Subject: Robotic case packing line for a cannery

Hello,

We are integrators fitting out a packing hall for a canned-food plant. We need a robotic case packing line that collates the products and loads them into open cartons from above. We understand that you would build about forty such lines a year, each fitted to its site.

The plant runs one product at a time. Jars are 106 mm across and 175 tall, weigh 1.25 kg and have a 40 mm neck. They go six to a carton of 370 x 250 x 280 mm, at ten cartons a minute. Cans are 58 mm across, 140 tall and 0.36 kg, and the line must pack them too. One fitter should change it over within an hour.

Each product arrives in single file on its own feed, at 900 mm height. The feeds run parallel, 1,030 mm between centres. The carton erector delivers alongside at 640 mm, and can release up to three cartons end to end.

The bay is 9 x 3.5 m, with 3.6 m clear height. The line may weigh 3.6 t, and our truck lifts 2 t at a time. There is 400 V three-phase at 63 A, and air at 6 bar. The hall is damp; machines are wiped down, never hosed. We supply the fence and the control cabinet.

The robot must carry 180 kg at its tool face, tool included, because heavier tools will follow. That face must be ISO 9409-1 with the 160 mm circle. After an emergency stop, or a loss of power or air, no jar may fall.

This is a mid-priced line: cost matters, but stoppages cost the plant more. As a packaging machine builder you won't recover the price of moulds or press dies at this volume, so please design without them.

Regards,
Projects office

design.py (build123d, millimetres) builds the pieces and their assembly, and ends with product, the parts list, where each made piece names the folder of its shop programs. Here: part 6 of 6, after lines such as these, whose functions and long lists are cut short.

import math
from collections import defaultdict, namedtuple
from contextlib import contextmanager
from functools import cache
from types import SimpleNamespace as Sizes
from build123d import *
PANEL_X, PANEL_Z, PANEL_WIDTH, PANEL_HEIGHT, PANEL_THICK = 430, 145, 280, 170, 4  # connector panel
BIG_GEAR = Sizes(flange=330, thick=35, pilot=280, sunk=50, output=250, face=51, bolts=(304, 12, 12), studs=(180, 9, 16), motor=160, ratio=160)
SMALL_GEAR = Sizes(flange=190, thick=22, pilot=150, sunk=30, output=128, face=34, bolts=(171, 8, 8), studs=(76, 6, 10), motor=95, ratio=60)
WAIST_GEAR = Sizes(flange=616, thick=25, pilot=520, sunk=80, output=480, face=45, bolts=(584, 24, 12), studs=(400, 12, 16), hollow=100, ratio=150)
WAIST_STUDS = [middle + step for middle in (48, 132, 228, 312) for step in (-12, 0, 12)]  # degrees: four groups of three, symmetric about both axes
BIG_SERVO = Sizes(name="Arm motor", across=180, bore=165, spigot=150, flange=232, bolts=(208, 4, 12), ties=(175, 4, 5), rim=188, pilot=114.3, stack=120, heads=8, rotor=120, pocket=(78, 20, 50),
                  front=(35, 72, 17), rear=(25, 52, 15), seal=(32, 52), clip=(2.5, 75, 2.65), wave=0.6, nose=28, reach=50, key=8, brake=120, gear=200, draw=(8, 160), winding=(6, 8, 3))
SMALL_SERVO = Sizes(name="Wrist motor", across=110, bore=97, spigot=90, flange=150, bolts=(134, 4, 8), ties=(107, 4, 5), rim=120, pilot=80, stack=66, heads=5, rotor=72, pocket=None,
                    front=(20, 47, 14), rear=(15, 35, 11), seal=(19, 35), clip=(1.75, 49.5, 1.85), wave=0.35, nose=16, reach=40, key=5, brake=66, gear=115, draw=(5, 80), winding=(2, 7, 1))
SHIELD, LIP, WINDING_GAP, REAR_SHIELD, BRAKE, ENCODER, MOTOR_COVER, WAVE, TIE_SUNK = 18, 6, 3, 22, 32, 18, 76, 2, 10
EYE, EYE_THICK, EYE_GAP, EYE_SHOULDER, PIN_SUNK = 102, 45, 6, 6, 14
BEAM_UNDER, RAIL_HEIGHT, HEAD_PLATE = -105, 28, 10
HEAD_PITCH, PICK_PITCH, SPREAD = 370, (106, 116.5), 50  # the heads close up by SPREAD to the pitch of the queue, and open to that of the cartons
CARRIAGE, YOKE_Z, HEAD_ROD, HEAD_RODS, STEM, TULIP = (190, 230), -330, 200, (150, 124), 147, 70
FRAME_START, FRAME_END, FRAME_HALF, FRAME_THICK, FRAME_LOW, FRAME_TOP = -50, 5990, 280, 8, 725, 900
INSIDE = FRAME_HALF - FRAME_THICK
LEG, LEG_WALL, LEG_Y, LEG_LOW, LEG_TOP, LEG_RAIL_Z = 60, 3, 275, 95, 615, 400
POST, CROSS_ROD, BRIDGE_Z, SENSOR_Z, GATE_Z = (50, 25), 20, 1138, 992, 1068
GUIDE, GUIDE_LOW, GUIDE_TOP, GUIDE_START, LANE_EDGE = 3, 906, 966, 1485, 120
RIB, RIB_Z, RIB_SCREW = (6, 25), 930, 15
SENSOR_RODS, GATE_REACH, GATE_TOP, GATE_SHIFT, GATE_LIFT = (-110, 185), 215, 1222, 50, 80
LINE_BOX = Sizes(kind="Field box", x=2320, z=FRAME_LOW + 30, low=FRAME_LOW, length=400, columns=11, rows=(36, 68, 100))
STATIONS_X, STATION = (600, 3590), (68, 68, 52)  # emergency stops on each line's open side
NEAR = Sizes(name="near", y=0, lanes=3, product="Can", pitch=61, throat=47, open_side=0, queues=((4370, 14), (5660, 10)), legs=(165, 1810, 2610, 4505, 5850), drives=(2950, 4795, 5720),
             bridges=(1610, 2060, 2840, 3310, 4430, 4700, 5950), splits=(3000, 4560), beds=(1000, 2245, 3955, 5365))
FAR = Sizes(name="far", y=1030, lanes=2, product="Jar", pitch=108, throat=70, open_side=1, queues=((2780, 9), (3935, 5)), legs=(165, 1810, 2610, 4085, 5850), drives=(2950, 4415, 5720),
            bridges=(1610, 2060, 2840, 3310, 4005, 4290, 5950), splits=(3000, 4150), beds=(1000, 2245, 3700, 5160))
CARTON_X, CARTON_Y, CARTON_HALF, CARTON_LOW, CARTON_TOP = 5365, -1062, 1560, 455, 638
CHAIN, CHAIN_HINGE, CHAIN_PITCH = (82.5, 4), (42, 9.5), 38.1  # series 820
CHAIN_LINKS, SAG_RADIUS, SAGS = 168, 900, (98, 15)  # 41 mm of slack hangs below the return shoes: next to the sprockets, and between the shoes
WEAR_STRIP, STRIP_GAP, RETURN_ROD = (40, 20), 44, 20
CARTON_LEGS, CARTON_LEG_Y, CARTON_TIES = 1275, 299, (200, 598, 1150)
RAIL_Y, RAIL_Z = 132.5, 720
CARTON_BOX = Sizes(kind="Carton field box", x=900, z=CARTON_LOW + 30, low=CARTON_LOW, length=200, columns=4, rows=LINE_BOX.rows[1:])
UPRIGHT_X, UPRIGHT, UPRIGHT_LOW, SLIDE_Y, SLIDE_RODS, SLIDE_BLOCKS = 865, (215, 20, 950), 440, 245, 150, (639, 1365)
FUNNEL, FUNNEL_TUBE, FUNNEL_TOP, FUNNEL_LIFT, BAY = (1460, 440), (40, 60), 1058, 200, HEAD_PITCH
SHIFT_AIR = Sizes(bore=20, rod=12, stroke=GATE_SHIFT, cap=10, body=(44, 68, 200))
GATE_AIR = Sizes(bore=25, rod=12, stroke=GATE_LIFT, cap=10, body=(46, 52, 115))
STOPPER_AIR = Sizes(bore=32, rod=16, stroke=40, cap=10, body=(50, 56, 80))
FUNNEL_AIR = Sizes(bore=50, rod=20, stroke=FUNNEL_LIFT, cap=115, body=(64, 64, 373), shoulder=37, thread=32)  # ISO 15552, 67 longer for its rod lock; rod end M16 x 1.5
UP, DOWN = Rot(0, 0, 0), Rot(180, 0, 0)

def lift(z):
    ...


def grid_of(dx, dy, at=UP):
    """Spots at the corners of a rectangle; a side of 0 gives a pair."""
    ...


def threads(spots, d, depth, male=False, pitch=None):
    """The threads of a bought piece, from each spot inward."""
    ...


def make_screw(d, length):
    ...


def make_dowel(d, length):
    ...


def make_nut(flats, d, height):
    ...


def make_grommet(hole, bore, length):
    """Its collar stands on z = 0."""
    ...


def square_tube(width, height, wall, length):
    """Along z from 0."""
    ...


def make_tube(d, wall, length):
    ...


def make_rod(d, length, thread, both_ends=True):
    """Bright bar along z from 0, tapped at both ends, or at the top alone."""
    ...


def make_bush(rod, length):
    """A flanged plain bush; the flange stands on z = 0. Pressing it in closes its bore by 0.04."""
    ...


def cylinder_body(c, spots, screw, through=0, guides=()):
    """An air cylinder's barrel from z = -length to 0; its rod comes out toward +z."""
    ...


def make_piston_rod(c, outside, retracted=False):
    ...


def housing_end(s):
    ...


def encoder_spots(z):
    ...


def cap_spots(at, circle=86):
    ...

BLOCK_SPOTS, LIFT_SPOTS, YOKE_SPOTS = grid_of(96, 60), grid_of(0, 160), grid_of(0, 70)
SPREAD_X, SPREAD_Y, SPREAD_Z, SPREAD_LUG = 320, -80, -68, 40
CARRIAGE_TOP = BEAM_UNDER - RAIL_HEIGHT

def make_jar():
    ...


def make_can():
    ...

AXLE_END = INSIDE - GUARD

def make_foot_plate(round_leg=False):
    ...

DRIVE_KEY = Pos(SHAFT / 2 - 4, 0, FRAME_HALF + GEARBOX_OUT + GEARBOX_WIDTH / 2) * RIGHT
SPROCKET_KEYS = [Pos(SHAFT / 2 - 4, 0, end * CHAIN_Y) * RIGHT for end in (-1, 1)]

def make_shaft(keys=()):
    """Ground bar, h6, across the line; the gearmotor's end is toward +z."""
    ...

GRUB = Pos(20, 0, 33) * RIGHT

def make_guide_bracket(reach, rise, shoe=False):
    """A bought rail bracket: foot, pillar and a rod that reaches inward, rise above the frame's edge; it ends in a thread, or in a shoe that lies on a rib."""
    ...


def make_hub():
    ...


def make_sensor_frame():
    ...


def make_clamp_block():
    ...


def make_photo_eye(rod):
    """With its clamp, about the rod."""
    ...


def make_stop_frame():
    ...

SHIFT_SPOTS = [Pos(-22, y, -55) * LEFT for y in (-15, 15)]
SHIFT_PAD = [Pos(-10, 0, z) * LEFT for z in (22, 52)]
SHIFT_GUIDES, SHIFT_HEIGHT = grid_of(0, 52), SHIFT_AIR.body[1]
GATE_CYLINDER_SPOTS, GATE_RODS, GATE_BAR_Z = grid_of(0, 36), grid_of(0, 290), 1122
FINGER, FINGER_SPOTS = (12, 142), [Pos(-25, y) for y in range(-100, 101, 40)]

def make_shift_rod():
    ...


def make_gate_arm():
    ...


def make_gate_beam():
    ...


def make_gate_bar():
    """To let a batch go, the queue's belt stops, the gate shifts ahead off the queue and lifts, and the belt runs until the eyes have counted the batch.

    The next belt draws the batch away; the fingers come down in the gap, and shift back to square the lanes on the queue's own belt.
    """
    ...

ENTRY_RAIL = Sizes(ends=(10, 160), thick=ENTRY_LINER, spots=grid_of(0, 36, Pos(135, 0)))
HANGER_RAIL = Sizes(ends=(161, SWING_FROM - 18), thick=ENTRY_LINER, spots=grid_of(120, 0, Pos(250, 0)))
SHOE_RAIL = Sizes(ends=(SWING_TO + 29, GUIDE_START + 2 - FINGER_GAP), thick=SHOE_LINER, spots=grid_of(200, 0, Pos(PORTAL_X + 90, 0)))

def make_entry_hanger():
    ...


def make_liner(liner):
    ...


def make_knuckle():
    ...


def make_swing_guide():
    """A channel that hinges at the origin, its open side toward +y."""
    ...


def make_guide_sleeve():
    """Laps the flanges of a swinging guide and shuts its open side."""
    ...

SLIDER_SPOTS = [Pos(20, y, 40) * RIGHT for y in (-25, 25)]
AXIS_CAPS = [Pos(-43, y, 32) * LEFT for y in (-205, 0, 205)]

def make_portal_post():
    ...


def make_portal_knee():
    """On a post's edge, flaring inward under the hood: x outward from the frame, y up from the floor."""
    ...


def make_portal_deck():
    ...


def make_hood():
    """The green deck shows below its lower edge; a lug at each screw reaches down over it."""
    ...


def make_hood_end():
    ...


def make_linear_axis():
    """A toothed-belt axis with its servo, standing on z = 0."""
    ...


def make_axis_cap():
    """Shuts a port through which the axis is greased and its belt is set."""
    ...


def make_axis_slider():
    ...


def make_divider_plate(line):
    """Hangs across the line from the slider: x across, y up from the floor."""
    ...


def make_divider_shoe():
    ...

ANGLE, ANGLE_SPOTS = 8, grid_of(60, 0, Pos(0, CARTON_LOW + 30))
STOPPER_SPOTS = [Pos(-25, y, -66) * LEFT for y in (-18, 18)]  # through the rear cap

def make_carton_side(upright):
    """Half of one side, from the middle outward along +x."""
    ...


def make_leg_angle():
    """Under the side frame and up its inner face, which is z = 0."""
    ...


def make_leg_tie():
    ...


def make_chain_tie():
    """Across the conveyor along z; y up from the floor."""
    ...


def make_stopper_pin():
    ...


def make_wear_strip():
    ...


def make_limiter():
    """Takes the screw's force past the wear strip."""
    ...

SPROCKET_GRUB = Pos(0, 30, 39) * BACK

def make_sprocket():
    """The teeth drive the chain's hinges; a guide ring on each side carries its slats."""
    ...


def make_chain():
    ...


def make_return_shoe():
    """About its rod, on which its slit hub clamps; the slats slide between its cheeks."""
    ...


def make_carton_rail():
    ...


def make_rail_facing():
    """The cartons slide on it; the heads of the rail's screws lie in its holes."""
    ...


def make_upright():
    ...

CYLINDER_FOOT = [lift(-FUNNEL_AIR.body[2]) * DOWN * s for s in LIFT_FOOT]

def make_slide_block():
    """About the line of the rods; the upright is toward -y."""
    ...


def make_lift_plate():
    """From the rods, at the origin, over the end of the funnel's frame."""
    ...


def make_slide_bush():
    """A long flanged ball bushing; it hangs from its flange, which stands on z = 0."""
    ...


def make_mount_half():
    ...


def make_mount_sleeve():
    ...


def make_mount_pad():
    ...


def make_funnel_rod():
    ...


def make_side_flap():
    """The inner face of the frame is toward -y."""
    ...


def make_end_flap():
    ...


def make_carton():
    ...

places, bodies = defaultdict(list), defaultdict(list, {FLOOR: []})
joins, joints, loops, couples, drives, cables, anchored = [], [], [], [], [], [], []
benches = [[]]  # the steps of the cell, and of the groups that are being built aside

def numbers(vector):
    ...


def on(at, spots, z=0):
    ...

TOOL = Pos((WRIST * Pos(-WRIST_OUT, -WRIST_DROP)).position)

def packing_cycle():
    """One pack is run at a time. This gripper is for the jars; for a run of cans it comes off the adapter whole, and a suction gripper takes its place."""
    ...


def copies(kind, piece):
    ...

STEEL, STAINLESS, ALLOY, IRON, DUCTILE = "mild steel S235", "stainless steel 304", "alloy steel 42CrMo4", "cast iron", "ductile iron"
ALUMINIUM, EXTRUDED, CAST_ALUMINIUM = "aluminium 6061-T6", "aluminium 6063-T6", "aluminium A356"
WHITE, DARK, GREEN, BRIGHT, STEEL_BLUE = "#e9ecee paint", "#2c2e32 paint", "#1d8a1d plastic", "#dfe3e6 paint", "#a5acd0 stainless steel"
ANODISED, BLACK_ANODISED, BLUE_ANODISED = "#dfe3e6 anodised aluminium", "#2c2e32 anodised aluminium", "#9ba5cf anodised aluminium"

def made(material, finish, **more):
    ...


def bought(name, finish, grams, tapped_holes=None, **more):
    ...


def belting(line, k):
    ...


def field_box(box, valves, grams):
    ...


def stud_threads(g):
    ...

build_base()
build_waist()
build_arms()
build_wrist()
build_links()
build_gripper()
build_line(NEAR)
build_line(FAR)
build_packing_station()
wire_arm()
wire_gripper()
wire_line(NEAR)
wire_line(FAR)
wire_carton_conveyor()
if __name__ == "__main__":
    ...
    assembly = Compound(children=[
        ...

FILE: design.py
        *copies("Guide bracket", make_guide_bracket(FRAME_HALF - LANE_EDGE - GUIDE / 2, RIB_Z + RIB[0] / 2 + 7 - FRAME_TOP, shoe=True)),  # Guide bracket
        *copies("Sensor frame", make_sensor_frame()),  # Sensor frame
        *copies("Stop frame", make_stop_frame()),  # Stop frame
        *copies("Clamp block", make_clamp_block()),  # Clamp block
        *copies("Thin rod", make_rod(12, 2 * (FRAME_HALF + POST[1]), 6)),  # Thin rod
        *copies("Photo-eye", make_photo_eye(12)),  # Photo-eye
        *copies("Bridge eye", make_photo_eye(CROSS_ROD)),  # Bridge eye
        *copies("Shift cylinder", cylinder_body(SHIFT_AIR, SHIFT_SPOTS, 6, 44, SHIFT_GUIDES)),  # Shift cylinder
        *copies("Shift rod", make_shift_rod()),  # Shift rod
        *copies("Gate arm", make_gate_arm()),  # Gate arm
        *copies("Gate beam", make_gate_beam()),  # Gate beam
        *copies("Gate bush", make_bush(16, 12)),  # Gate bush
        *copies("Gate rod", make_rod(16, 200, 8)),  # Gate rod
        *copies("Gate bar", make_gate_bar()),  # Gate bar
        *copies("Gate finger", make_rod(*FINGER, 6, both_ends=False)),  # Gate finger
        *copies("Gate cylinder", cylinder_body(GATE_AIR, GATE_CYLINDER_SPOTS, 6)),  # Gate cylinder
        *copies("Gate piston rod", make_piston_rod(GATE_AIR, GATE_TOP + 12 - GATE_BAR_Z)),  # Gate piston rod
        *copies("Entry hanger", make_entry_hanger()),  # Entry hanger
        *copies("Hanger hub", make_hub()),  # Hanger hub
        *copies("Entry rail", make_liner(ENTRY_RAIL)),  # Entry rail
        *copies("Hanger liner", make_liner(HANGER_RAIL)),  # Hanger liner
        *copies("Knuckle", make_knuckle()),  # Knuckle
        *copies("Dowel 6x60", make_dowel(6.02, 60)),  # Dowel 6x60
        *copies("Swing guide", make_swing_guide()),  # Swing guide
        *copies("Guide sleeve", make_guide_sleeve()),  # Guide sleeve
        *copies("Portal post", make_portal_post()),  # Portal post
        *copies("Portal knee", make_portal_knee()),  # Portal knee
        *copies("Portal deck", make_portal_deck()),  # Portal deck
        *copies("Deck grommet", make_grommet(16.6, 7, 12)),  # Deck grommet
        *copies("Hood", make_hood()),  # Hood
        *copies("Hood end", make_hood_end()),  # Hood end
        *copies("Linear axis", make_linear_axis()),  # Linear axis
        *copies("Axis slider", make_axis_slider()),  # Axis slider
        *copies("Axis cap", make_axis_cap()),  # Axis cap
        *copies("Near divider plate", make_divider_plate(NEAR)),  # Near divider plate
        *copies("Far divider plate", make_divider_plate(FAR)),  # Far divider plate
        *copies("Divider shoe", make_divider_shoe()),  # Divider shoe
        *copies("Shoe liner", make_liner(SHOE_RAIL)),  # Shoe liner
        *copies("Carton side", make_carton_side(False)),  # Carton side
        *copies("Carton side with upright", make_carton_side(True)),  # Carton side with upright
        *copies("Round leg", make_tube(50, 2.5, CARTON_LOW - ANGLE - LEG_LOW)),  # Round leg
        *copies("Round foot plate", make_foot_plate(True)),  # Round foot plate
        *copies("Leg angle", make_leg_angle()),  # Leg angle
        *copies("Leg tie", make_leg_tie()),  # Leg tie
        *copies("Stretcher", square_tube(30, 40, 2, 2 * CARTON_LEGS + 40)),  # Stretcher
        *copies("Chain tie", make_chain_tie()),  # Chain tie
        *copies("Return rod", make_rod(RETURN_ROD, 2 * INSIDE, 8)),  # Return rod
        *copies("Return shoe", make_return_shoe()),  # Return shoe
        *copies("Wear strip", make_wear_strip()),  # Wear strip

        *copies("Compression limiter", make_limiter()),  # Compression limiter
        *copies("Sprocket shaft", make_shaft([DRIVE_KEY, *SPROCKET_KEYS])),  # Sprocket shaft
        *copies("Sprocket", make_sprocket()),  # Sprocket
        *copies("Slat chain", make_chain()),  # Slat chain
        *copies("Stopper cylinder", cylinder_body(STOPPER_AIR, STOPPER_SPOTS, 6, 50)),  # Stopper cylinder
        *copies("Stopper pin", make_stopper_pin()),  # Stopper pin
        *copies("Rail bracket", make_guide_bracket(FRAME_HALF - RAIL_Y - 6, RAIL_Z - CARTON_TOP)),  # Rail bracket
        *copies("Carton rail", make_carton_rail()),  # Carton rail
        *copies("Rail facing", make_rail_facing()),  # Rail facing
        *copies("Upright", make_upright()),  # Upright
        *copies("Slide block", make_slide_block()),  # Slide block
        *copies("Slide rod", make_rod(25, SLIDE_BLOCKS[1] - SLIDE_BLOCKS[0] - 25, 10)),  # Slide rod
        *copies("Slide bush", make_slide_bush()),  # Slide bush
        *copies("Funnel cylinder", cylinder_body(FUNNEL_AIR, CYLINDER_FOOT, 8)),  # Funnel cylinder
        *copies("Funnel piston rod", make_funnel_rod()),  # Funnel piston rod
        *copies("Funnel rail", square_tube(FUNNEL_TUBE[1], FUNNEL_TUBE[0], 2, FUNNEL[0])),  # Funnel rail
        *copies("Funnel end", square_tube(*FUNNEL_TUBE, 2, FUNNEL[1] - 2 * FUNNEL_TUBE[0])),  # Funnel end
        *copies("Funnel bar", square_tube(20, 40, 2, FUNNEL[1] - 2 * FUNNEL_TUBE[0])),  # Funnel bar
        *copies("Lift plate", make_lift_plate()),  # Lift plate
        *copies("Rod nut", make_nut(24, 16, 8)),  # Rod nut
        *copies("Mount pad", make_mount_pad()),  # Mount pad
        *copies("Rubber mount", make_mount_half()),  # Rubber mount
        *copies("Mount sleeve", make_mount_sleeve()),  # Mount sleeve
        *copies("Side flap", make_side_flap()),  # Side flap
        *copies("End flap", make_end_flap()),  # End flap
        *copies("Jar", make_jar()),  # Jar
        *copies("Picked jar", make_jar()),  # Picked jar
        *copies("Can", make_can()),  # Can
        *copies("Carton", make_carton()),  # Carton
        *copies("Screw M3x6", make_screw(3, 6)),  # Screw M3x6
        *copies("Screw M3x8", make_screw(3, 8)),  # Screw M3x8
        *copies("Screw M4x8", make_screw(4, 8)),  # Screw M4x8
        *copies("Screw M4x10", make_screw(4, 10)),  # Screw M4x10
        *copies("Screw M4x12", make_screw(4, 12)),  # Screw M4x12
        *copies("Screw M5x12", make_screw(5, 12)),  # Screw M5x12
        *copies("Screw M5x16", make_screw(5, 16)),  # Screw M5x16
        *copies("Screw M5x20", make_screw(5, 20)),  # Screw M5x20
        *copies("Screw M5x25", make_screw(5, 25)),  # Screw M5x25
        *copies("Screw M5x35", make_screw(5, 35)),  # Screw M5x35
        *copies("Screw M5x50", make_screw(5, 50)),  # Screw M5x50
        *copies("Screw M5x80", make_screw(5, 80)),  # Screw M5x80
        *copies("Screw M6x10", make_screw(6, 10)),  # Screw M6x10
        *copies("Screw M6x12", make_screw(6, 12)),  # Screw M6x12
        *copies("Screw M6x16", make_screw(6, 16)),  # Screw M6x16
        *copies("Screw M6x20", make_screw(6, 20)),  # Screw M6x20
        *copies("Screw M6x25", make_screw(6, 25)),  # Screw M6x25
        *copies("Screw M6x30", make_screw(6, 30)),  # Screw M6x30
        *copies("Screw M6x40", make_screw(6, 40)),  # Screw M6x40
        *copies("Screw M6x50", make_screw(6, 50)),  # Screw M6x50
        *copies("Screw M6x65", make_screw(6, 65)),  # Screw M6x65
        *copies("Screw M6x70", make_screw(6, 70)),  # Screw M6x70
        *copies("Screw M6x80", make_screw(6, 80)),  # Screw M6x80
        *copies("Screw M8x12", make_screw(8, 12)),  # Screw M8x12
        *copies("Screw M8x16", make_screw(8, 16)),  # Screw M8x16
        *copies("Screw M8x20", make_screw(8, 20)),  # Screw M8x20
        *copies("Screw M8x25", make_screw(8, 25)),  # Screw M8x25
        *copies("Screw M8x30", make_screw(8, 30)),  # Screw M8x30
        *copies("Screw M8x35", make_screw(8, 35)),  # Screw M8x35
        *copies("Screw M8x40", make_screw(8, 40)),  # Screw M8x40
        *copies("Screw M8x140", make_screw(8, 140)),  # Screw M8x140
        *copies("Screw M8x160", make_screw(8, 160)),  # Screw M8x160
        *copies("Screw M10x25", make_screw(10, 25)),  # Screw M10x25
        *copies("Screw M10x45", make_screw(10, 45)),  # Screw M10x45
        *copies("Screw M12x30", make_screw(12, 30)),  # Screw M12x30
        *copies("Screw M12x35", make_screw(12, 35)),  # Screw M12x35
        *copies("Screw M12x45", make_screw(12, 45)),  # Screw M12x45
        *copies("Screw M12x70", make_screw(12, 70)),  # Screw M12x70
        *copies("Screw M16x50", make_screw(16, 50)),  # Screw M16x50
        *copies("Screw M16x55", make_screw(16, 55)),  # Screw M16x55
        *copies("Screw M16x70", make_screw(16, 70)),  # Screw M16x70
        *copies("Screw M16x150", make_screw(16, 150)),  # Screw M16x150
        *copies("Screw M20x60", make_screw(20, 60)),  # Screw M20x60
    ])

    pieces = {
        # pedestal and base
        "Floor plate": made(STEEL, WHITE),
        "Pedestal top": made(STEEL, WHITE),
        "Pedestal wall": made(STEEL, WHITE),
        "Base": made(IRON, WHITE),
        "Dowel 16x50": {"bought": "ISO2338 16x50"},
        "Connector panel": made(STEEL, WHITE),
        "Encoder board": made("FR4", "green plastic"),
        "Board pillar": bought("hexagon spacer M3 x 12, male and female", "brass", 2, threads([UP], 3, PANEL_THICK, True) + threads([lift(12)], 3, 7)),
        "Socket": bought("keyed M23 power socket with its plug, 5 poles and earth, 630 V 30 A", "nickel", 90, threads([UP], 20, 8, True, 1.5)),
        "Signal socket": bought("keyed M23 signal socket with its plug, 16 + 3 poles, 100 V 10 A", "nickel", 85, threads([UP], 20, 8, True, 1.5)),
        "Encoder socket": bought("M12 socket with its plug, A-coded, 8 poles, 30 V 2 A", "nickel", 30, threads([UP], 16, 8, True, 1.5)),
        "Bus socket": bought("M12 hybrid socket with its plug, Y-coded, 4 + 4 poles, 30 V 6 A", "nickel", 30, threads([UP], 16, 8, True, 1.5)),
        "Arm power connector": bought("rectangular connector 24 B with its hood, 12 poles 690 V 40 A, 12 poles 10 A and earth", "#8a8d90 paint", 750),
        "Field power connector": bought("rectangular connector 16 B with its hood, 16 poles and earth, 500 V 16 A", "#8a8d90 paint", 560),
        "Cell holder": bought("panel battery holder with screw cap and primary cell ER14505, 3.6 V 2.6 Ah", "black plastic", 40, threads([UP], 20, 8, True, 1.5)),
        "Air coupling": bought("quick-release air coupling, 7.2 mm, M20 x 1.5", "nickel", 80, threads([UP], 20, 6, True, 1.5)),
        "Lock nut": bought("thin lock nut M20 x 1.5", "nickel", 6, threads([lift(3)], 20, 3, pitch=1.5)),
        "Small lock nut": bought("thin lock nut M16 x 1.5", "nickel", 3, threads([lift(3)], 16, 3, pitch=1.5)),
        "Earth lug M4": bought("tinned earth ring lug M4, crimped", "nickel", 1),
        "Lock washer M4": bought("serrated lock washer DIN 6798 A M4", "zinc steel", 0.2),
        "Earth lug M6": bought("tinned earth ring lug M6, crimped", "nickel", 2),
        "Lock washer M6": bought("serrated lock washer DIN 6798 A M6", "zinc steel", 0.4),
        # castings of the arm
        "Turret": made(IRON, WHITE),
        "Link bracket": made(IRON, WHITE),
        "Dowel 10x30": {"bought": "ISO2338 10x30"},
        "Lower arm": made(DUCTILE, WHITE),
        "Upper arm": made(DUCTILE, WHITE),
        "Coupler": made(DUCTILE, WHITE),
        "Rear rod": made(DUCTILE, WHITE),
        "Front rod": made(DUCTILE, WHITE),
        "Wrist": made(CAST_ALUMINIUM, WHITE),
        "Blanking plug": bought("ribbed blanking plug 8", "#e9ecee plastic", 0.4, material="TPU"),
        "Grease plug": bought("screw plug M12 x 10 with hexagon socket and sealing coat", "zinc steel", 7, threads([UP], 12, 10, True)),
        "Port grommet": bought("split cable grommet 46 for a 70 mm hole", "light grey rubber", 55, material="rubber EPDM"),
        "Cable clamp": bought("block clamp 40 with rubber insert", "light grey plastic", 80),
        "Base clamp": bought("block clamp 50 with rubber insert", "light grey plastic", 100),
        "Tool clamp": bought("block clamp 20 with rubber insert", "black plastic", 45),
        "Waist clamp": bought("split flange clamp 50 with rubber insert", "light grey plastic", 200),
        "Buffer": bought("polyurethane stop buffer 40 x 15 on a steel plate, stud M10", "#dfe3e6 plastic", 55, threads([UP], 10, 16, True)),
        # reducers; sealant on their flanges and on the motors' keeps the grease in
        "Waist reducer case": bought("hollow cycloidal reducer, size 500, 150:1", WHITE, 40000),
        "Waist reducer output": bought("hollow cycloidal reducer, size 500, 150:1", "blackened steel", 112000, stud_threads(WAIST_GEAR)),
        "Waist reducer input gear": bought("hollow cycloidal reducer, size 500, 150:1", "steel", 1300),
        "Pinion bearing inner ring": bought("cylindrical roller bearing NUP 306", "steel", 130),
        "Pinion bearing outer ring": bought("cylindrical roller bearing NUP 306", "steel", 230),
        "Pinion circlip": bought("circlip DIN 471 30 x 1.5", "blackened steel", 3.3, material="spring steel", flexible=True),
        "Waist O-ring": {"bought": "ORING 85x5", "material": "rubber NBR"},
        "Arm reducer case": bought("cycloidal reducer, size 500, 160:1", "blackened steel", 14500),
        "Arm reducer output": bought("cycloidal reducer, size 500, 160:1", "blackened steel", 36000, stud_threads(BIG_GEAR)),
        "Arm reducer input gear": bought("cycloidal reducer, size 500, 160:1", "steel", 1300),
        "Wrist reducer case": bought("cycloidal reducer, size 60, 60:1", "blackened steel", 3800),
        "Wrist reducer output": bought("cycloidal reducer, size 60, 60:1", "blackened steel", 5200, stud_threads(SMALL_GEAR)),
        "Wrist reducer input gear": bought("cycloidal reducer, size 60, 60:1", "steel", 350),
        # servo motors
        "Arm motor front shield": made(ALUMINIUM, WHITE),
        "Arm motor housing": made(EXTRUDED, WHITE),
        "Arm motor rear shield": made(ALUMINIUM, WHITE),
        "Arm motor shaft": made("steel C45", "steel"),
        "Arm motor cover": made("PA12", "#e4e6e8 plastic"),
        "Arm motor stator": bought("frameless servo motor 6.7 kW 400 V, 43 N m at 1500 rpm, 3000 rpm at most", "copper", 8400),
        "Arm motor rotor": bought("frameless servo motor 6.7 kW 400 V, 43 N m at 1500 rpm, 3000 rpm at most", "steel", 5700),
        "Arm motor brake": bought("spring-applied brake 40 N m, 24 V 26 W", "blackened steel", 2000, threads(encoder_spots(housing_end(BIG_SERVO) + REAR_SHIELD + BRAKE), 3, 8)),
        "Arm motor brake disc": bought("spring-applied brake 40 N m, 24 V 26 W", "steel", 300),
        "Arm motor seal": bought("rotary shaft seal 32 x 52 x 7 NBR", "black rubber", 14, material="rubber NBR"),
        "Arm motor circlip": bought("circlip DIN 472 72 x 2.5", "blackened steel", 18, material="spring steel", flexible=True),
        "Arm motor wave washer": bought("bearing preload wave washer 52, five waves, free height 2.4, 160 N at 2", "steel", 2.6, material="spring steel", flexible=True),
        "Arm motor key": bought("parallel key DIN 6885 A 8 x 7 x 28", "steel", 12),
        "Arm motor front bearing inner ring": bought("sealed ball bearing 6207-2RS", "steel", 102),
        "Arm motor front bearing outer ring": bought("sealed ball bearing 6207-2RS", "steel", 188),
        "Arm motor rear bearing inner ring": bought("sealed ball bearing 6205-2RS", "steel", 45),
        "Arm motor rear bearing outer ring": bought("sealed ball bearing 6205-2RS", "steel", 83),
        "Wrist motor front shield": made(ALUMINIUM, WHITE),
        "Wrist motor housing": made(EXTRUDED, WHITE),
        "Wrist motor rear shield": made(ALUMINIUM, WHITE),
        "Wrist motor shaft": made("steel C45", "steel"),
        "Wrist motor cover": made("PA12", "#e4e6e8 plastic"),
        "Wrist motor stator": bought("frameless servo motor 2.7 kW 400 V, 8.5 N m at 3000 rpm", "copper", 1470),
        "Wrist motor rotor": bought("frameless servo motor 2.7 kW 400 V, 8.5 N m at 3000 rpm", "steel", 1850),
        "Wrist motor brake": bought("spring-applied brake 9 N m, 24 V 14 W", "blackened steel", 560, threads(encoder_spots(housing_end(SMALL_SERVO) + REAR_SHIELD + BRAKE), 3, 8)),
        "Wrist motor brake disc": bought("spring-applied brake 9 N m, 24 V 14 W", "steel", 90),
        "Wrist motor seal": bought("rotary shaft seal 19 x 35 x 7 NBR", "black rubber", 7, material="rubber NBR"),
        "Wrist motor circlip": bought("circlip DIN 472 47 x 1.75", "blackened steel", 6, material="spring steel", flexible=True),
        "Wrist motor wave washer": bought("bearing preload wave washer 35, five waves, free height 2.4, 120 N at 2", "steel", 1, material="spring steel", flexible=True),
        "Wrist motor key": bought("parallel key DIN 6885 A 5 x 5 x 28", "steel", 5),
        "Wrist motor front bearing inner ring": bought("sealed ball bearing 6204-2RS", "steel", 37),
        "Wrist motor front bearing outer ring": bought("sealed ball bearing 6204-2RS", "steel", 69),
        "Wrist motor rear bearing inner ring": bought("sealed ball bearing 6202-2RS", "steel", 16),
        "Wrist motor rear bearing outer ring": bought("sealed ball bearing 6202-2RS", "steel", 29),
        "Encoder": bought("multi-turn absolute encoder 23 bit, 5 V", "black plastic", 60),
        "Encoder disc": bought("multi-turn absolute encoder 23 bit, 5 V", "steel", 15),
        # pivots and balancer
        "Pivot bearing inner ring": bought("double-row angular contact bearing 3207-2RS", "steel", 176),
        "Pivot bearing outer ring": bought("double-row angular contact bearing 3207-2RS", "steel", 264),
        "Main bearing inner ring": bought("tapered roller bearing 32010", "steel", 148),
        "Main bearing outer ring": bought("tapered roller bearing 32010", "steel", 222),
        "Pivot seal": bought("rotary shaft seal 60 x 80 x 7 NBR, with dust lip", "black rubber", 28, material="rubber NBR"),
        "Pivot pin": made(ALLOY, "blackened steel"),
        "Pivot spacer": made("steel C45", "blackened steel"),
        "Pivot cap": made(ALUMINIUM, WHITE),
        "Elbow axle": made(ALLOY, WHITE),
        "Shoulder cover": made(ALUMINIUM, WHITE),
        "Coupler cap": made(ALUMINIUM, WHITE),
        "End washer": made(ALLOY, "blackened steel"),
        "Wrist shaft": made(ALLOY, WHITE),
        "Far wrist spacer": made("steel C45", "blackened steel"),
        "Wrist sleeve": made("steel C45", "blackened steel"),
        "Coupler sleeve": made("steel C45", "blackened steel"),
        "Trunnion bush": bought("self-lubricating flanged bush 50 x 60 x 35, bronze with graphite plugs", "bronze", 320),
        "Tool flange": made("steel C45", "zinc steel"),
        "Balancer": bought("hydropneumatic counterbalance cylinder, 18 kN, stroke 320", WHITE, 62000),
        "Balancer rod": bought("hydropneumatic counterbalance cylinder, 18 kN, stroke 320", "chrome", 9000, threads(cap_spots(lift(-EYE_THICK / 2) * DOWN), 5, 12)),
        "Adapter": made(ALUMINIUM, BLACK_ANODISED),
        "Pilot": made(ALUMINIUM, ANODISED),
        "Dowel 12x30": {"bought": "ISO2338 12x30"},
        "Beam": made(EXTRUDED, BLACK_ANODISED),
        "Guide rail": bought("wide linear guide, 28 high, 250 long", "steel", 1150),
        "Guide block": bought("wide linear guide, 28 high, 250 long", "steel", 700, threads(on(lift(RAIL_HEIGHT), BLOCK_SPOTS), 6, 13)),
        "Fixed block": made(ALUMINIUM, BLACK_ANODISED),
        "Spread cylinder": bought("air cylinder 32 x 50 with two reed switches", BRIGHT, 380),
        "Spread rod": bought("air cylinder 32 x 50 with two reed switches", "chrome", 120, threads([lift(HEAD_PITCH + SPREAD_LUG - 8 - SPREAD_X)], 6, 15)),
        "Spread lug": made(ALUMINIUM, ANODISED),
        "Carriage plate": made(ALUMINIUM, ANODISED),
        "Carriage cheek": made(ALUMINIUM, ANODISED),
        "Lift cylinder": bought("guided air cylinder 40 x 40 with two reed switches", DARK, 2300, threads(LIFT_SPOTS, 6, 14)),
        "Lift slide": bought("guided air cylinder 40 x 40 with two reed switches", DARK, 1100, threads(on(lift(YOKE_Z - CARRIAGE_TOP + HEAD_PLATE) * DOWN, YOKE_SPOTS), 6, 12)),
        "Yoke plate": made(ALUMINIUM, BLACK_ANODISED),
        "Head rod": made(STEEL, "blackened steel"),
        "Picker plate": made(ALUMINIUM, BLACK_ANODISED),
        "Manifold": bought("air manifold, one inlet and six outlets for 6 mm tube", "black plastic", 60, threads([UP], 12, 9, True)),
        "Picker stem": made(ALUMINIUM, ANODISED),
        "Air fitting": bought("push-in fitting M12 for 6 mm tube", "nickel", 25, threads([UP], 12, 24, True)),
        "Bonded seal": bought("bonded sealing washer M12, steel ring with an NBR lip", "zinc steel", 1.5),
        "Gripping head": bought("pneumatic bottle gripping head for a 40 mm neck, with rubber sleeve", "black plastic", 160, threads([lift(14)], 12, 14, True), material="rubber NBR"),
        "Valve shelf": made("aluminium 5052-H32", BLUE_ANODISED),
        "Valve block": bought("valve block: three latching 5/2 solenoid valves 24 V 1 W, check valve and regulator", DARK, 900, threads(grid_of(0, 60, DOWN), 5, 12)),
        "Pressure switch": bought("pressure switch 0 to 10 bar, 24 V", "white plastic", 70, threads([UP], 16, 10, True, 1.5)),
        # frames, legs and belts
        "First side frame": made(STEEL, WHITE),
        "Second side frame": made(STEEL, WHITE),
        "Third near side frame": made(STEEL, WHITE),
        "Last near side frame": made(STEEL, WHITE),
        "Third far side frame": made(STEEL, WHITE),
        "Last far side frame": made(STEEL, WHITE),
        "Leg": made(STEEL, WHITE),
        "Leg rail": made(STEEL, WHITE),
        "Leg bracket": made(STEEL, WHITE),
        "Foot plate": made(STEEL, WHITE),
        "Foot": bought("levelling foot 100, M16 x 100, with anchor hole", "#3a3a3c plastic", 330, threads([lift(135)], 16, 86, True)),
        "Nut M16": {"bought": "ISO4032 M16"},
        "Clinch nut": {"bought": "CLINCH M6"},
        "Slider bed 1525": made(STAINLESS, "stainless steel"),
        "Slider bed 1295": made(STAINLESS, "stainless steel"),
        "Slider bed 1595": made(STAINLESS, "stainless steel"),
        "Slider bed 675": made(STAINLESS, "stainless steel"),
        "Slider bed 1215": made(STAINLESS, "stainless steel"),
        "Slider bed 1055": made(STAINLESS, "stainless steel"),
        "Tie bar": made(ALUMINIUM, ANODISED),
        "Nose plate": made("HDPE", GREEN),
        "Nose bar": made(EXTRUDED, "#6f7173 anodised aluminium"),
        "Nose roller carrier": bought("rolling knife edge 524 long: eight rollers 12 on sealed needle bearings", "stainless steel", 620),
        "Nose roller": bought("rolling knife edge 524 long: eight rollers 12 on sealed needle bearings", "stainless steel", 420),
        "Nip cover": made("acetal (POM)", "#14601c plastic"),
        "End cover": made("acetal (POM)", "#14601c plastic"),
        "Drum shell": made(STAINLESS, "stainless steel"),
        "Drum disc": made(STAINLESS, "stainless steel"),
        "Drum lagging": bought("crowned rubber lagging sleeve 2.5 for a drum 160 x 530", "black rubber", 730, material="rubber NBR"),
        "Take-up roller": bought("conveyor roller 50 x 516 with ball bearings, axle 20 x 540 tapped M8", "stainless steel", 1400),
        "Take-up axle": bought("conveyor roller 50 x 516 with ball bearings, axle 20 x 540 tapped M8", "stainless steel", 1850, threads([lift(AXLE_END), lift(-AXLE_END) * DOWN], 8, 20)),
        "Nip guard": made(STAINLESS, "stainless steel"),
        "Nip guard end": made(STAINLESS, "stainless steel"),
        "Jack block": made(STAINLESS, "stainless steel"),
        "Jack screw": {"bought": "ISO4017 M8x100"},
        "Washer M8": {"bought": "ISO7089 M8"},
        "Idler shaft": made(STAINLESS, "stainless steel"),
        "Drive shaft": made(STAINLESS, "stainless steel"),
        "Shaft key": bought("parallel key DIN 6885 A 8 x 7 x 70", "steel", 30),
        "Flange bearing": bought("pressed steel flanged bearing unit SBPF205, bore 25", "stainless steel", 190),
        "Square bearing": bought("flanged bearing unit UCF205 in a plastic housing, bore 25", "#0f5a2e plastic", 330),
        "Bearing insert": bought("pressed steel flanged bearing unit SBPF205, bore 25", "steel", 190, threads([GRUB], 6, 7.4)),
        "Square bearing insert": bought("flanged bearing unit UCF205 in a plastic housing, bore 25", "steel", 190, threads([GRUB], 6, 7.4)),
        "Grub screw": {"bought": "ISO4026 M6x8"},
        "Gearmotor": bought("worm geared motor, size 50, 0.55 kW 400 V, 30:1", "#8a8d90 paint", 12500),
        "Carton gearmotor": bought("worm geared motor, size 50, 0.55 kW 400 V, 30:1", "#8a8d90 paint", 12500),
        "Gearmotor shaft": bought("worm geared motor, size 50, 0.55 kW 400 V, 30:1", "steel", 1200),
        "Gearbox spacer": made(STAINLESS, "stainless steel"),
        "Belt 2885": belting(NEAR, 0),
        "Belt 1655": belting(NEAR, 1),
        "Belt 735": belting(NEAR, 2),
        "Belt 1275": belting(FAR, 1),
        "Belt 1115": belting(FAR, 2),
        "Field box": field_box(LINE_BOX, "four", 6000),
        "Carton field box": field_box(CARTON_BOX, "two", 2800),
        "Cable hook": made(STAINLESS, "stainless steel"),
        "Stop station": bought("enclosure IP65 for one 22 mm button, with a gland for 7 mm cable", "light grey plastic", 130, threads([lift(STATION[2])], 22, 32, pitch=1.5)),
        "Stop button": bought("emergency stop button 22 mm, two break contacts, 24 V 3 A", "#c0281e plastic", 50, threads([UP], 22, 30, True, 1.5)),
        # bridges, guides, sensors and gates
        "Bridge post": made(ALUMINIUM, ANODISED),
        "Sensor post": made(ALUMINIUM, ANODISED),
        "Gate post": made(ALUMINIUM, ANODISED),
        "Entry post": made(ALUMINIUM, ANODISED),
        "Cross rod": made(STAINLESS, "stainless steel"),
        "Guide hub": made(STAINLESS, STEEL_BLUE),
        "First lane guide": made(STAINLESS, STEEL_BLUE),
        "Second near lane guide": made(STAINLESS, STEEL_BLUE),
        "Last near lane guide": made(STAINLESS, STEEL_BLUE),
        "Second far lane guide": made(STAINLESS, STEEL_BLUE),
        "Last far lane guide": made(STAINLESS, STEEL_BLUE),
        "Last near lane divider": made(STAINLESS, STEEL_BLUE),
        "Last far lane divider": made(STAINLESS, STEEL_BLUE),
        "First guide rib": made(STAINLESS, STEEL_BLUE),
        "Second near guide rib": made(STAINLESS, STEEL_BLUE),
        "Last near guide rib": made(STAINLESS, STEEL_BLUE),
        "Second far guide rib": made(STAINLESS, STEEL_BLUE),
        "Last far guide rib": made(STAINLESS, STEEL_BLUE),
        "Lane rail": made("HDPE", GREEN),
        "Guide bracket": bought("adjustable guide rail bracket with 200 mm rod", "stainless steel", 380),
        "Sensor frame": made(ALUMINIUM, ANODISED),
        "Stop frame": made(ALUMINIUM, ANODISED),
        "Clamp block": made(ALUMINIUM, ANODISED),
        "Thin rod": made(STAINLESS, "stainless steel"),
        "Photo-eye": bought("photoelectric sensor 24 V with its rod clip", "black plastic", 40),
        "Bridge eye": bought("photoelectric sensor 24 V with its clip for a 20 mm rod", "black plastic", 45),
        "Shift cylinder": bought("guided air cylinder 20 x 50 with two reed switches", BRIGHT, 1150),
        "Shift rod": bought("guided air cylinder 20 x 50 with two reed switches", BRIGHT, 400, threads(SHIFT_PAD, 6, 20)),
        "Gate arm": made(STEEL, WHITE),
        "Gate beam": made(STEEL, WHITE),
        "Gate bush": made("phosphor bronze", "bronze"),
        "Gate rod": made(STEEL, "blackened steel"),
        "Gate bar": made(ALUMINIUM, BLACK_ANODISED),
        "Gate finger": made(STAINLESS, "stainless steel"),
        "Gate cylinder": bought("compact air cylinder 25 x 80 with two reed switches", "#c6cdc4 paint", 380, threads(GATE_CYLINDER_SPOTS, 6, 14)),
        "Gate piston rod": bought("compact air cylinder 25 x 80 with two reed switches", "chrome", 170, threads([lift(GATE_TOP + 12 - GATE_BAR_Z)], 6, 15)),
        # entry guides and divider
        "Entry hanger": made(STEEL, DARK),
        "Hanger hub": made(STEEL, DARK),
        "Entry rail": made("acetal (POM)", "white plastic"),
        "Hanger liner": made("acetal (POM)", "black plastic"),
        "Knuckle": made(STEEL, DARK),
        "Dowel 6x60": {"bought": "ISO2338 6x60"},
        "Swing guide": made(STAINLESS, "stainless steel"),
        "Guide sleeve": made(STAINLESS, "stainless steel"),
        "Portal post": made(ALUMINIUM, WHITE),
        "Portal knee": made(ALUMINIUM, WHITE),
        "Portal deck": made(ALUMINIUM, "#1d8a1d paint"),
        "Deck grommet": bought("cable grommet 7 for a 16 mm hole", "black rubber", 3, material="rubber EPDM"),
        "Hood": made(STEEL, WHITE),
        "Hood end": made(STEEL, WHITE),
        "Linear axis": bought("toothed-belt linear actuator, stroke 230, servo with built-in amplifier 200 W 48 V and two-channel safe torque off", DARK, 4200, threads(AXIS_CAPS, 20, 10, pitch=1.5)),
        "Axis slider": bought("toothed-belt linear actuator, stroke 230, servo with built-in amplifier 200 W 48 V and two-channel safe torque off", BRIGHT, 250, threads(SLIDER_SPOTS, 6, 13)),
        "Axis cap": bought("screw cap 50, M20 x 1.5", "white plastic", 25, threads([UP], 20, 8, True, 1.5)),
        "Near divider plate": made(ALUMINIUM, ANODISED),
        "Far divider plate": made(ALUMINIUM, ANODISED),
        "Divider shoe": made(STEEL, DARK),
        "Shoe liner": made("acetal (POM)", "black plastic"),
        # carton conveyor and funnel
        "Carton side": made(STEEL, WHITE),
        "Carton side with upright": made(STEEL, WHITE),
        "Round leg": made(STEEL, WHITE),
        "Round foot plate": made(STEEL, WHITE),
        "Leg angle": made(STEEL, WHITE),
        "Leg tie": made(STEEL, WHITE),
        "Stretcher": made(STEEL, WHITE),
        "Chain tie": made(ALUMINIUM, ANODISED),
        "Return rod": made(STAINLESS, "stainless steel"),
        "Return shoe": bought("clip-on return shoe R60 for an 82.5 slat chain and a 20 mm rod, polyethylene", "black plastic", 180),
        "Wear strip": made("HDPE", GREEN),
        "Compression limiter": bought("flanged compression limiter M6 x 12", "stainless steel", 3),
        "Sprocket shaft": made(STAINLESS, "stainless steel"),
        "Sprocket": bought("sprocket for 820 chain, 21 teeth, with guide rings, bore 25 with keyway", "#6b3530 plastic", 800, threads([SPROCKET_GRUB], 6, 17.4)),
        "Slat chain": bought(f"acetal slat chain 820-K325, 82.5 wide, {CHAIN_LINKS} links of {CHAIN_PITCH}", "#8d8b94 plastic", 5400),
        "Stopper cylinder": bought("stopper air cylinder 32 x 40 with two reed switches", BRIGHT, 480),
        "Stopper pin": bought("stopper air cylinder 32 x 40 with two reed switches", "chrome", 110),
        "Rail bracket": bought("adjustable guide rail bracket with 185 mm rod", "stainless steel", 400, threads([Pos(0, RAIL_Z - CARTON_TOP, RAIL_Y + 6 - FRAME_HALF) * DOWN], 6, 16)),
        "Carton rail": made(STAINLESS, "stainless steel"),
        "Rail facing": made("HDPE", "#3c8f12 plastic"),
        "Upright": made(ALUMINIUM, BLUE_ANODISED),
        "Slide block": made(ALUMINIUM, BLUE_ANODISED),
        "Slide rod": made("hardened shaft steel", "steel"),
        "Slide bush": bought("long flanged linear ball bushing LMK25LUU", "steel", 540),
        "Funnel cylinder": bought("air cylinder ISO 15552 50 x 200 with rod lock and two reed switches", "#dfe8e2 paint", 2900, threads(CYLINDER_FOOT, 8, 18)),
        "Funnel piston rod": bought("air cylinder ISO 15552 50 x 200 with rod lock and two reed switches", "chrome", 950,
                                    threads([lift(FUNNEL_AIR.shoulder + FUNNEL_AIR.thread)], 16, FUNNEL_AIR.thread, True, 1.5)),
        "Funnel rail": made(STAINLESS, BRIGHT),
        "Funnel end": made(STAINLESS, BRIGHT),
        "Funnel bar": made(STAINLESS, BRIGHT),
        "Lift plate": made(STAINLESS, BRIGHT),
        "Rod nut": {"bought": "ISO4035 M16x1.5"},
        "Mount pad": made(STAINLESS, BRIGHT),
        "Rubber mount": bought("half of a two-piece rubber mount 36, 45 Shore A", "black rubber", 9, material="rubber NR"),
        "Mount sleeve": bought("flanged sleeve 12 x 24 for a rubber mount", "stainless steel", 35),
        "Side flap": made(STAINLESS, "stainless steel"),
        "End flap": made(STAINLESS, "stainless steel"),
        # what the cell packs
        "Jar": bought("filled jar 106 x 175", "#aab1d6 plastic", 1250, prop=True),
        "Picked jar": bought("filled jar 106 x 175", "#666b6c plastic", 1250, prop=True),
        "Can": bought("filled can 58 x 140", "#aab1d6 plastic", 360, prop=True),
        "Carton": bought("open carton 370 x 250 x 280", "#e3e8e6 paint", 350, prop=True, material="card"),
        # screws: class 12.9 in the arm, 8.8 elsewhere, all with threadlocker
        "Screw M3x6": {"bought": "ISO4762 M3x6"},
        "Screw M3x8": {"bought": "ISO4762 M3x8"},
        "Screw M4x8": {"bought": "ISO4762 M4x8"},
        "Screw M4x10": {"bought": "ISO4762 M4x10"},
        "Screw M4x12": {"bought": "ISO4762 M4x12"},
        "Screw M5x12": {"bought": "ISO4762 M5x12"},
        "Screw M5x16": {"bought": "ISO4762 M5x16"},
        "Screw M5x20": {"bought": "ISO4762 M5x20"},
        "Screw M5x25": {"bought": "ISO4762 M5x25"},
        "Screw M5x35": {"bought": "ISO4762 M5x35"},
        "Screw M5x50": {"bought": "ISO4762 M5x50"},
        "Screw M5x80": {"bought": "ISO4762 M5x80"},
        "Screw M6x10": {"bought": "ISO4762 M6x10"},
        "Screw M6x12": {"bought": "ISO4762 M6x12"},
        "Screw M6x16": {"bought": "ISO4762 M6x16"},
        "Screw M6x20": {"bought": "ISO4762 M6x20"},
        "Screw M6x25": {"bought": "ISO4762 M6x25"},
        "Screw M6x30": {"bought": "ISO4762 M6x30"},
        "Screw M6x40": {"bought": "ISO4762 M6x40"},
        "Screw M6x50": {"bought": "ISO4762 M6x50"},
        "Screw M6x65": {"bought": "ISO4762 M6x65"},
        "Screw M6x70": {"bought": "ISO4762 M6x70"},
        "Screw M6x80": {"bought": "ISO4762 M6x80"},
        "Screw M8x12": {"bought": "ISO4762 M8x12"},
        "Screw M8x16": {"bought": "ISO4762 M8x16"},
        "Screw M8x20": {"bought": "ISO4762 M8x20"},
        "Screw M8x25": {"bought": "ISO4762 M8x25"},
        "Screw M8x30": {"bought": "ISO4762 M8x30"},
        "Screw M8x35": {"bought": "ISO4762 M8x35"},
        "Screw M8x40": {"bought": "ISO4762 M8x40"},
        "Screw M8x140": {"bought": "ISO4762 M8x140"},
        "Screw M8x160": {"bought": "ISO4762 M8x160"},
        "Screw M10x25": {"bought": "ISO4762 M10x25"},
        "Screw M10x45": {"bought": "ISO4762 M10x45"},
        "Screw M12x30": {"bought": "ISO4762 M12x30"},
        "Screw M12x35": {"bought": "ISO4762 M12x35"},
        "Screw M12x45": {"bought": "ISO4762 M12x45"},
        "Screw M12x70": {"bought": "ISO4762 M12x70"},
        "Screw M16x50": {"bought": "ISO4762 M16x50"},
        "Screw M16x55": {"bought": "ISO4762 M16x55"},
        "Screw M16x70": {"bought": "ISO4762 M16x70"},
        "Screw M16x150": {"bought": "ISO4762 M16x150"},
        "Screw M20x60": {"bought": "ISO4762 M20x60"},
    }
    for kind, entry in pieces.items():
        if "bought" not in entry:
            entry["folder"] = kind.lower().replace(" ", "_")

    product = {
        "name": "Robotic case packing line",
        "yearly": 40,
        "pieces": pieces,
        "bodies": dict(bodies),
        "joins": joins,
        "joints": joints,
        "loops": loops,
        "couples": couples,
        "drives": drives,
        "tools": [{"on": "Tool flange-1", "at": numbers(TOOL.position), "payload_kg": 180}],
        # Supplies, all from the cell's cabinet, which stands apart and has a breaker for each rail and each drive:
        # - 400 V three-phase, 63 A: four servo amplifiers (3 x 22 A, 50 A peak; 1 x 5 A, 14 A peak) and seven inverters (1.6 A each), behind two contactors.
        # - 48 V, 10 A: the two divider axes, from a supply behind the same contactors, with a contact of each in its output too.
        # - 24 V, 10 A: brakes (3.9 A), valves.
        # - 5 V, 1 A: the encoders, through the fuse on the board in the base; the 3.6 V cell in the panel keeps their turns for 400 days without power. Air, 6 bar, 400 l/min.
        # - Earth: a lead to the screw on the base's foot, a core in each motor's cable, and a wire from each field box to its frame.
        # No plug that carries 400 V fits a socket of another circuit.
        # Waist, shoulder, elbow and flange motor: amplifiers 1 to 4 and their brake outputs; the panel's 24 B connector (12 phases, 8 brake leads);
        # 12 mm cables, 4 x 2.5 and 2 x 1 mm2, to M23 power sockets.
        # Their encoders: the amplifiers' serial inputs; the panel's M23 signal socket (10 poles used), the board's headers 1 to 4; 7 mm cables to M12 sockets.
        # Gripper valves, pressure and reed switches: the fieldbus; the panel's M12 hybrid socket and air coupling; a 7 mm cable and an 8 mm hose to the valve blocks.
        # The cabinet's own cables and hoses end at that panel, and at each field box's 16 B connector (9 phases), M23 signal socket and air coupling.
        # Geared motors: inverters 1 to 7; the field boxes' terminals; 8 mm cables, 4 x 1 mm2.
        # Divider axes: their built-in amplifiers; one 7 mm cable for 48 V, 24 V and fieldbus, and one from the safety relay to both safe-torque-off inputs.
        # The funnel's two cylinders share one valve, and their flow controls are set to the same stroke time.
        # Six stop buttons: 7 mm cables to the field boxes, two channels in series with the door switch of the plant's fence, to the safety relay.
        # It drops both contactors (400 V and 48 V: all 13 motors), the dividers' safe-torque-off inputs, the brakes and the air;
        # the check valves keep the jars gripped, and the rod locks keep the funnel up.
        "cables": cables,
        "order": benches[0],
        "show": packing_cycle(),
        "stands": False,
        "mounted": anchored,
        "spec": {
            "grams": 3100000,
            "volts": 400,
            "flows": [{"of": "air", "bar": 6, "in": numbers((places["Air fitting"][0] * lift(20)).position), "out": numbers((places["Gripping head"][0] * lift(-20)).position), "bore": 3}],
        },
    }
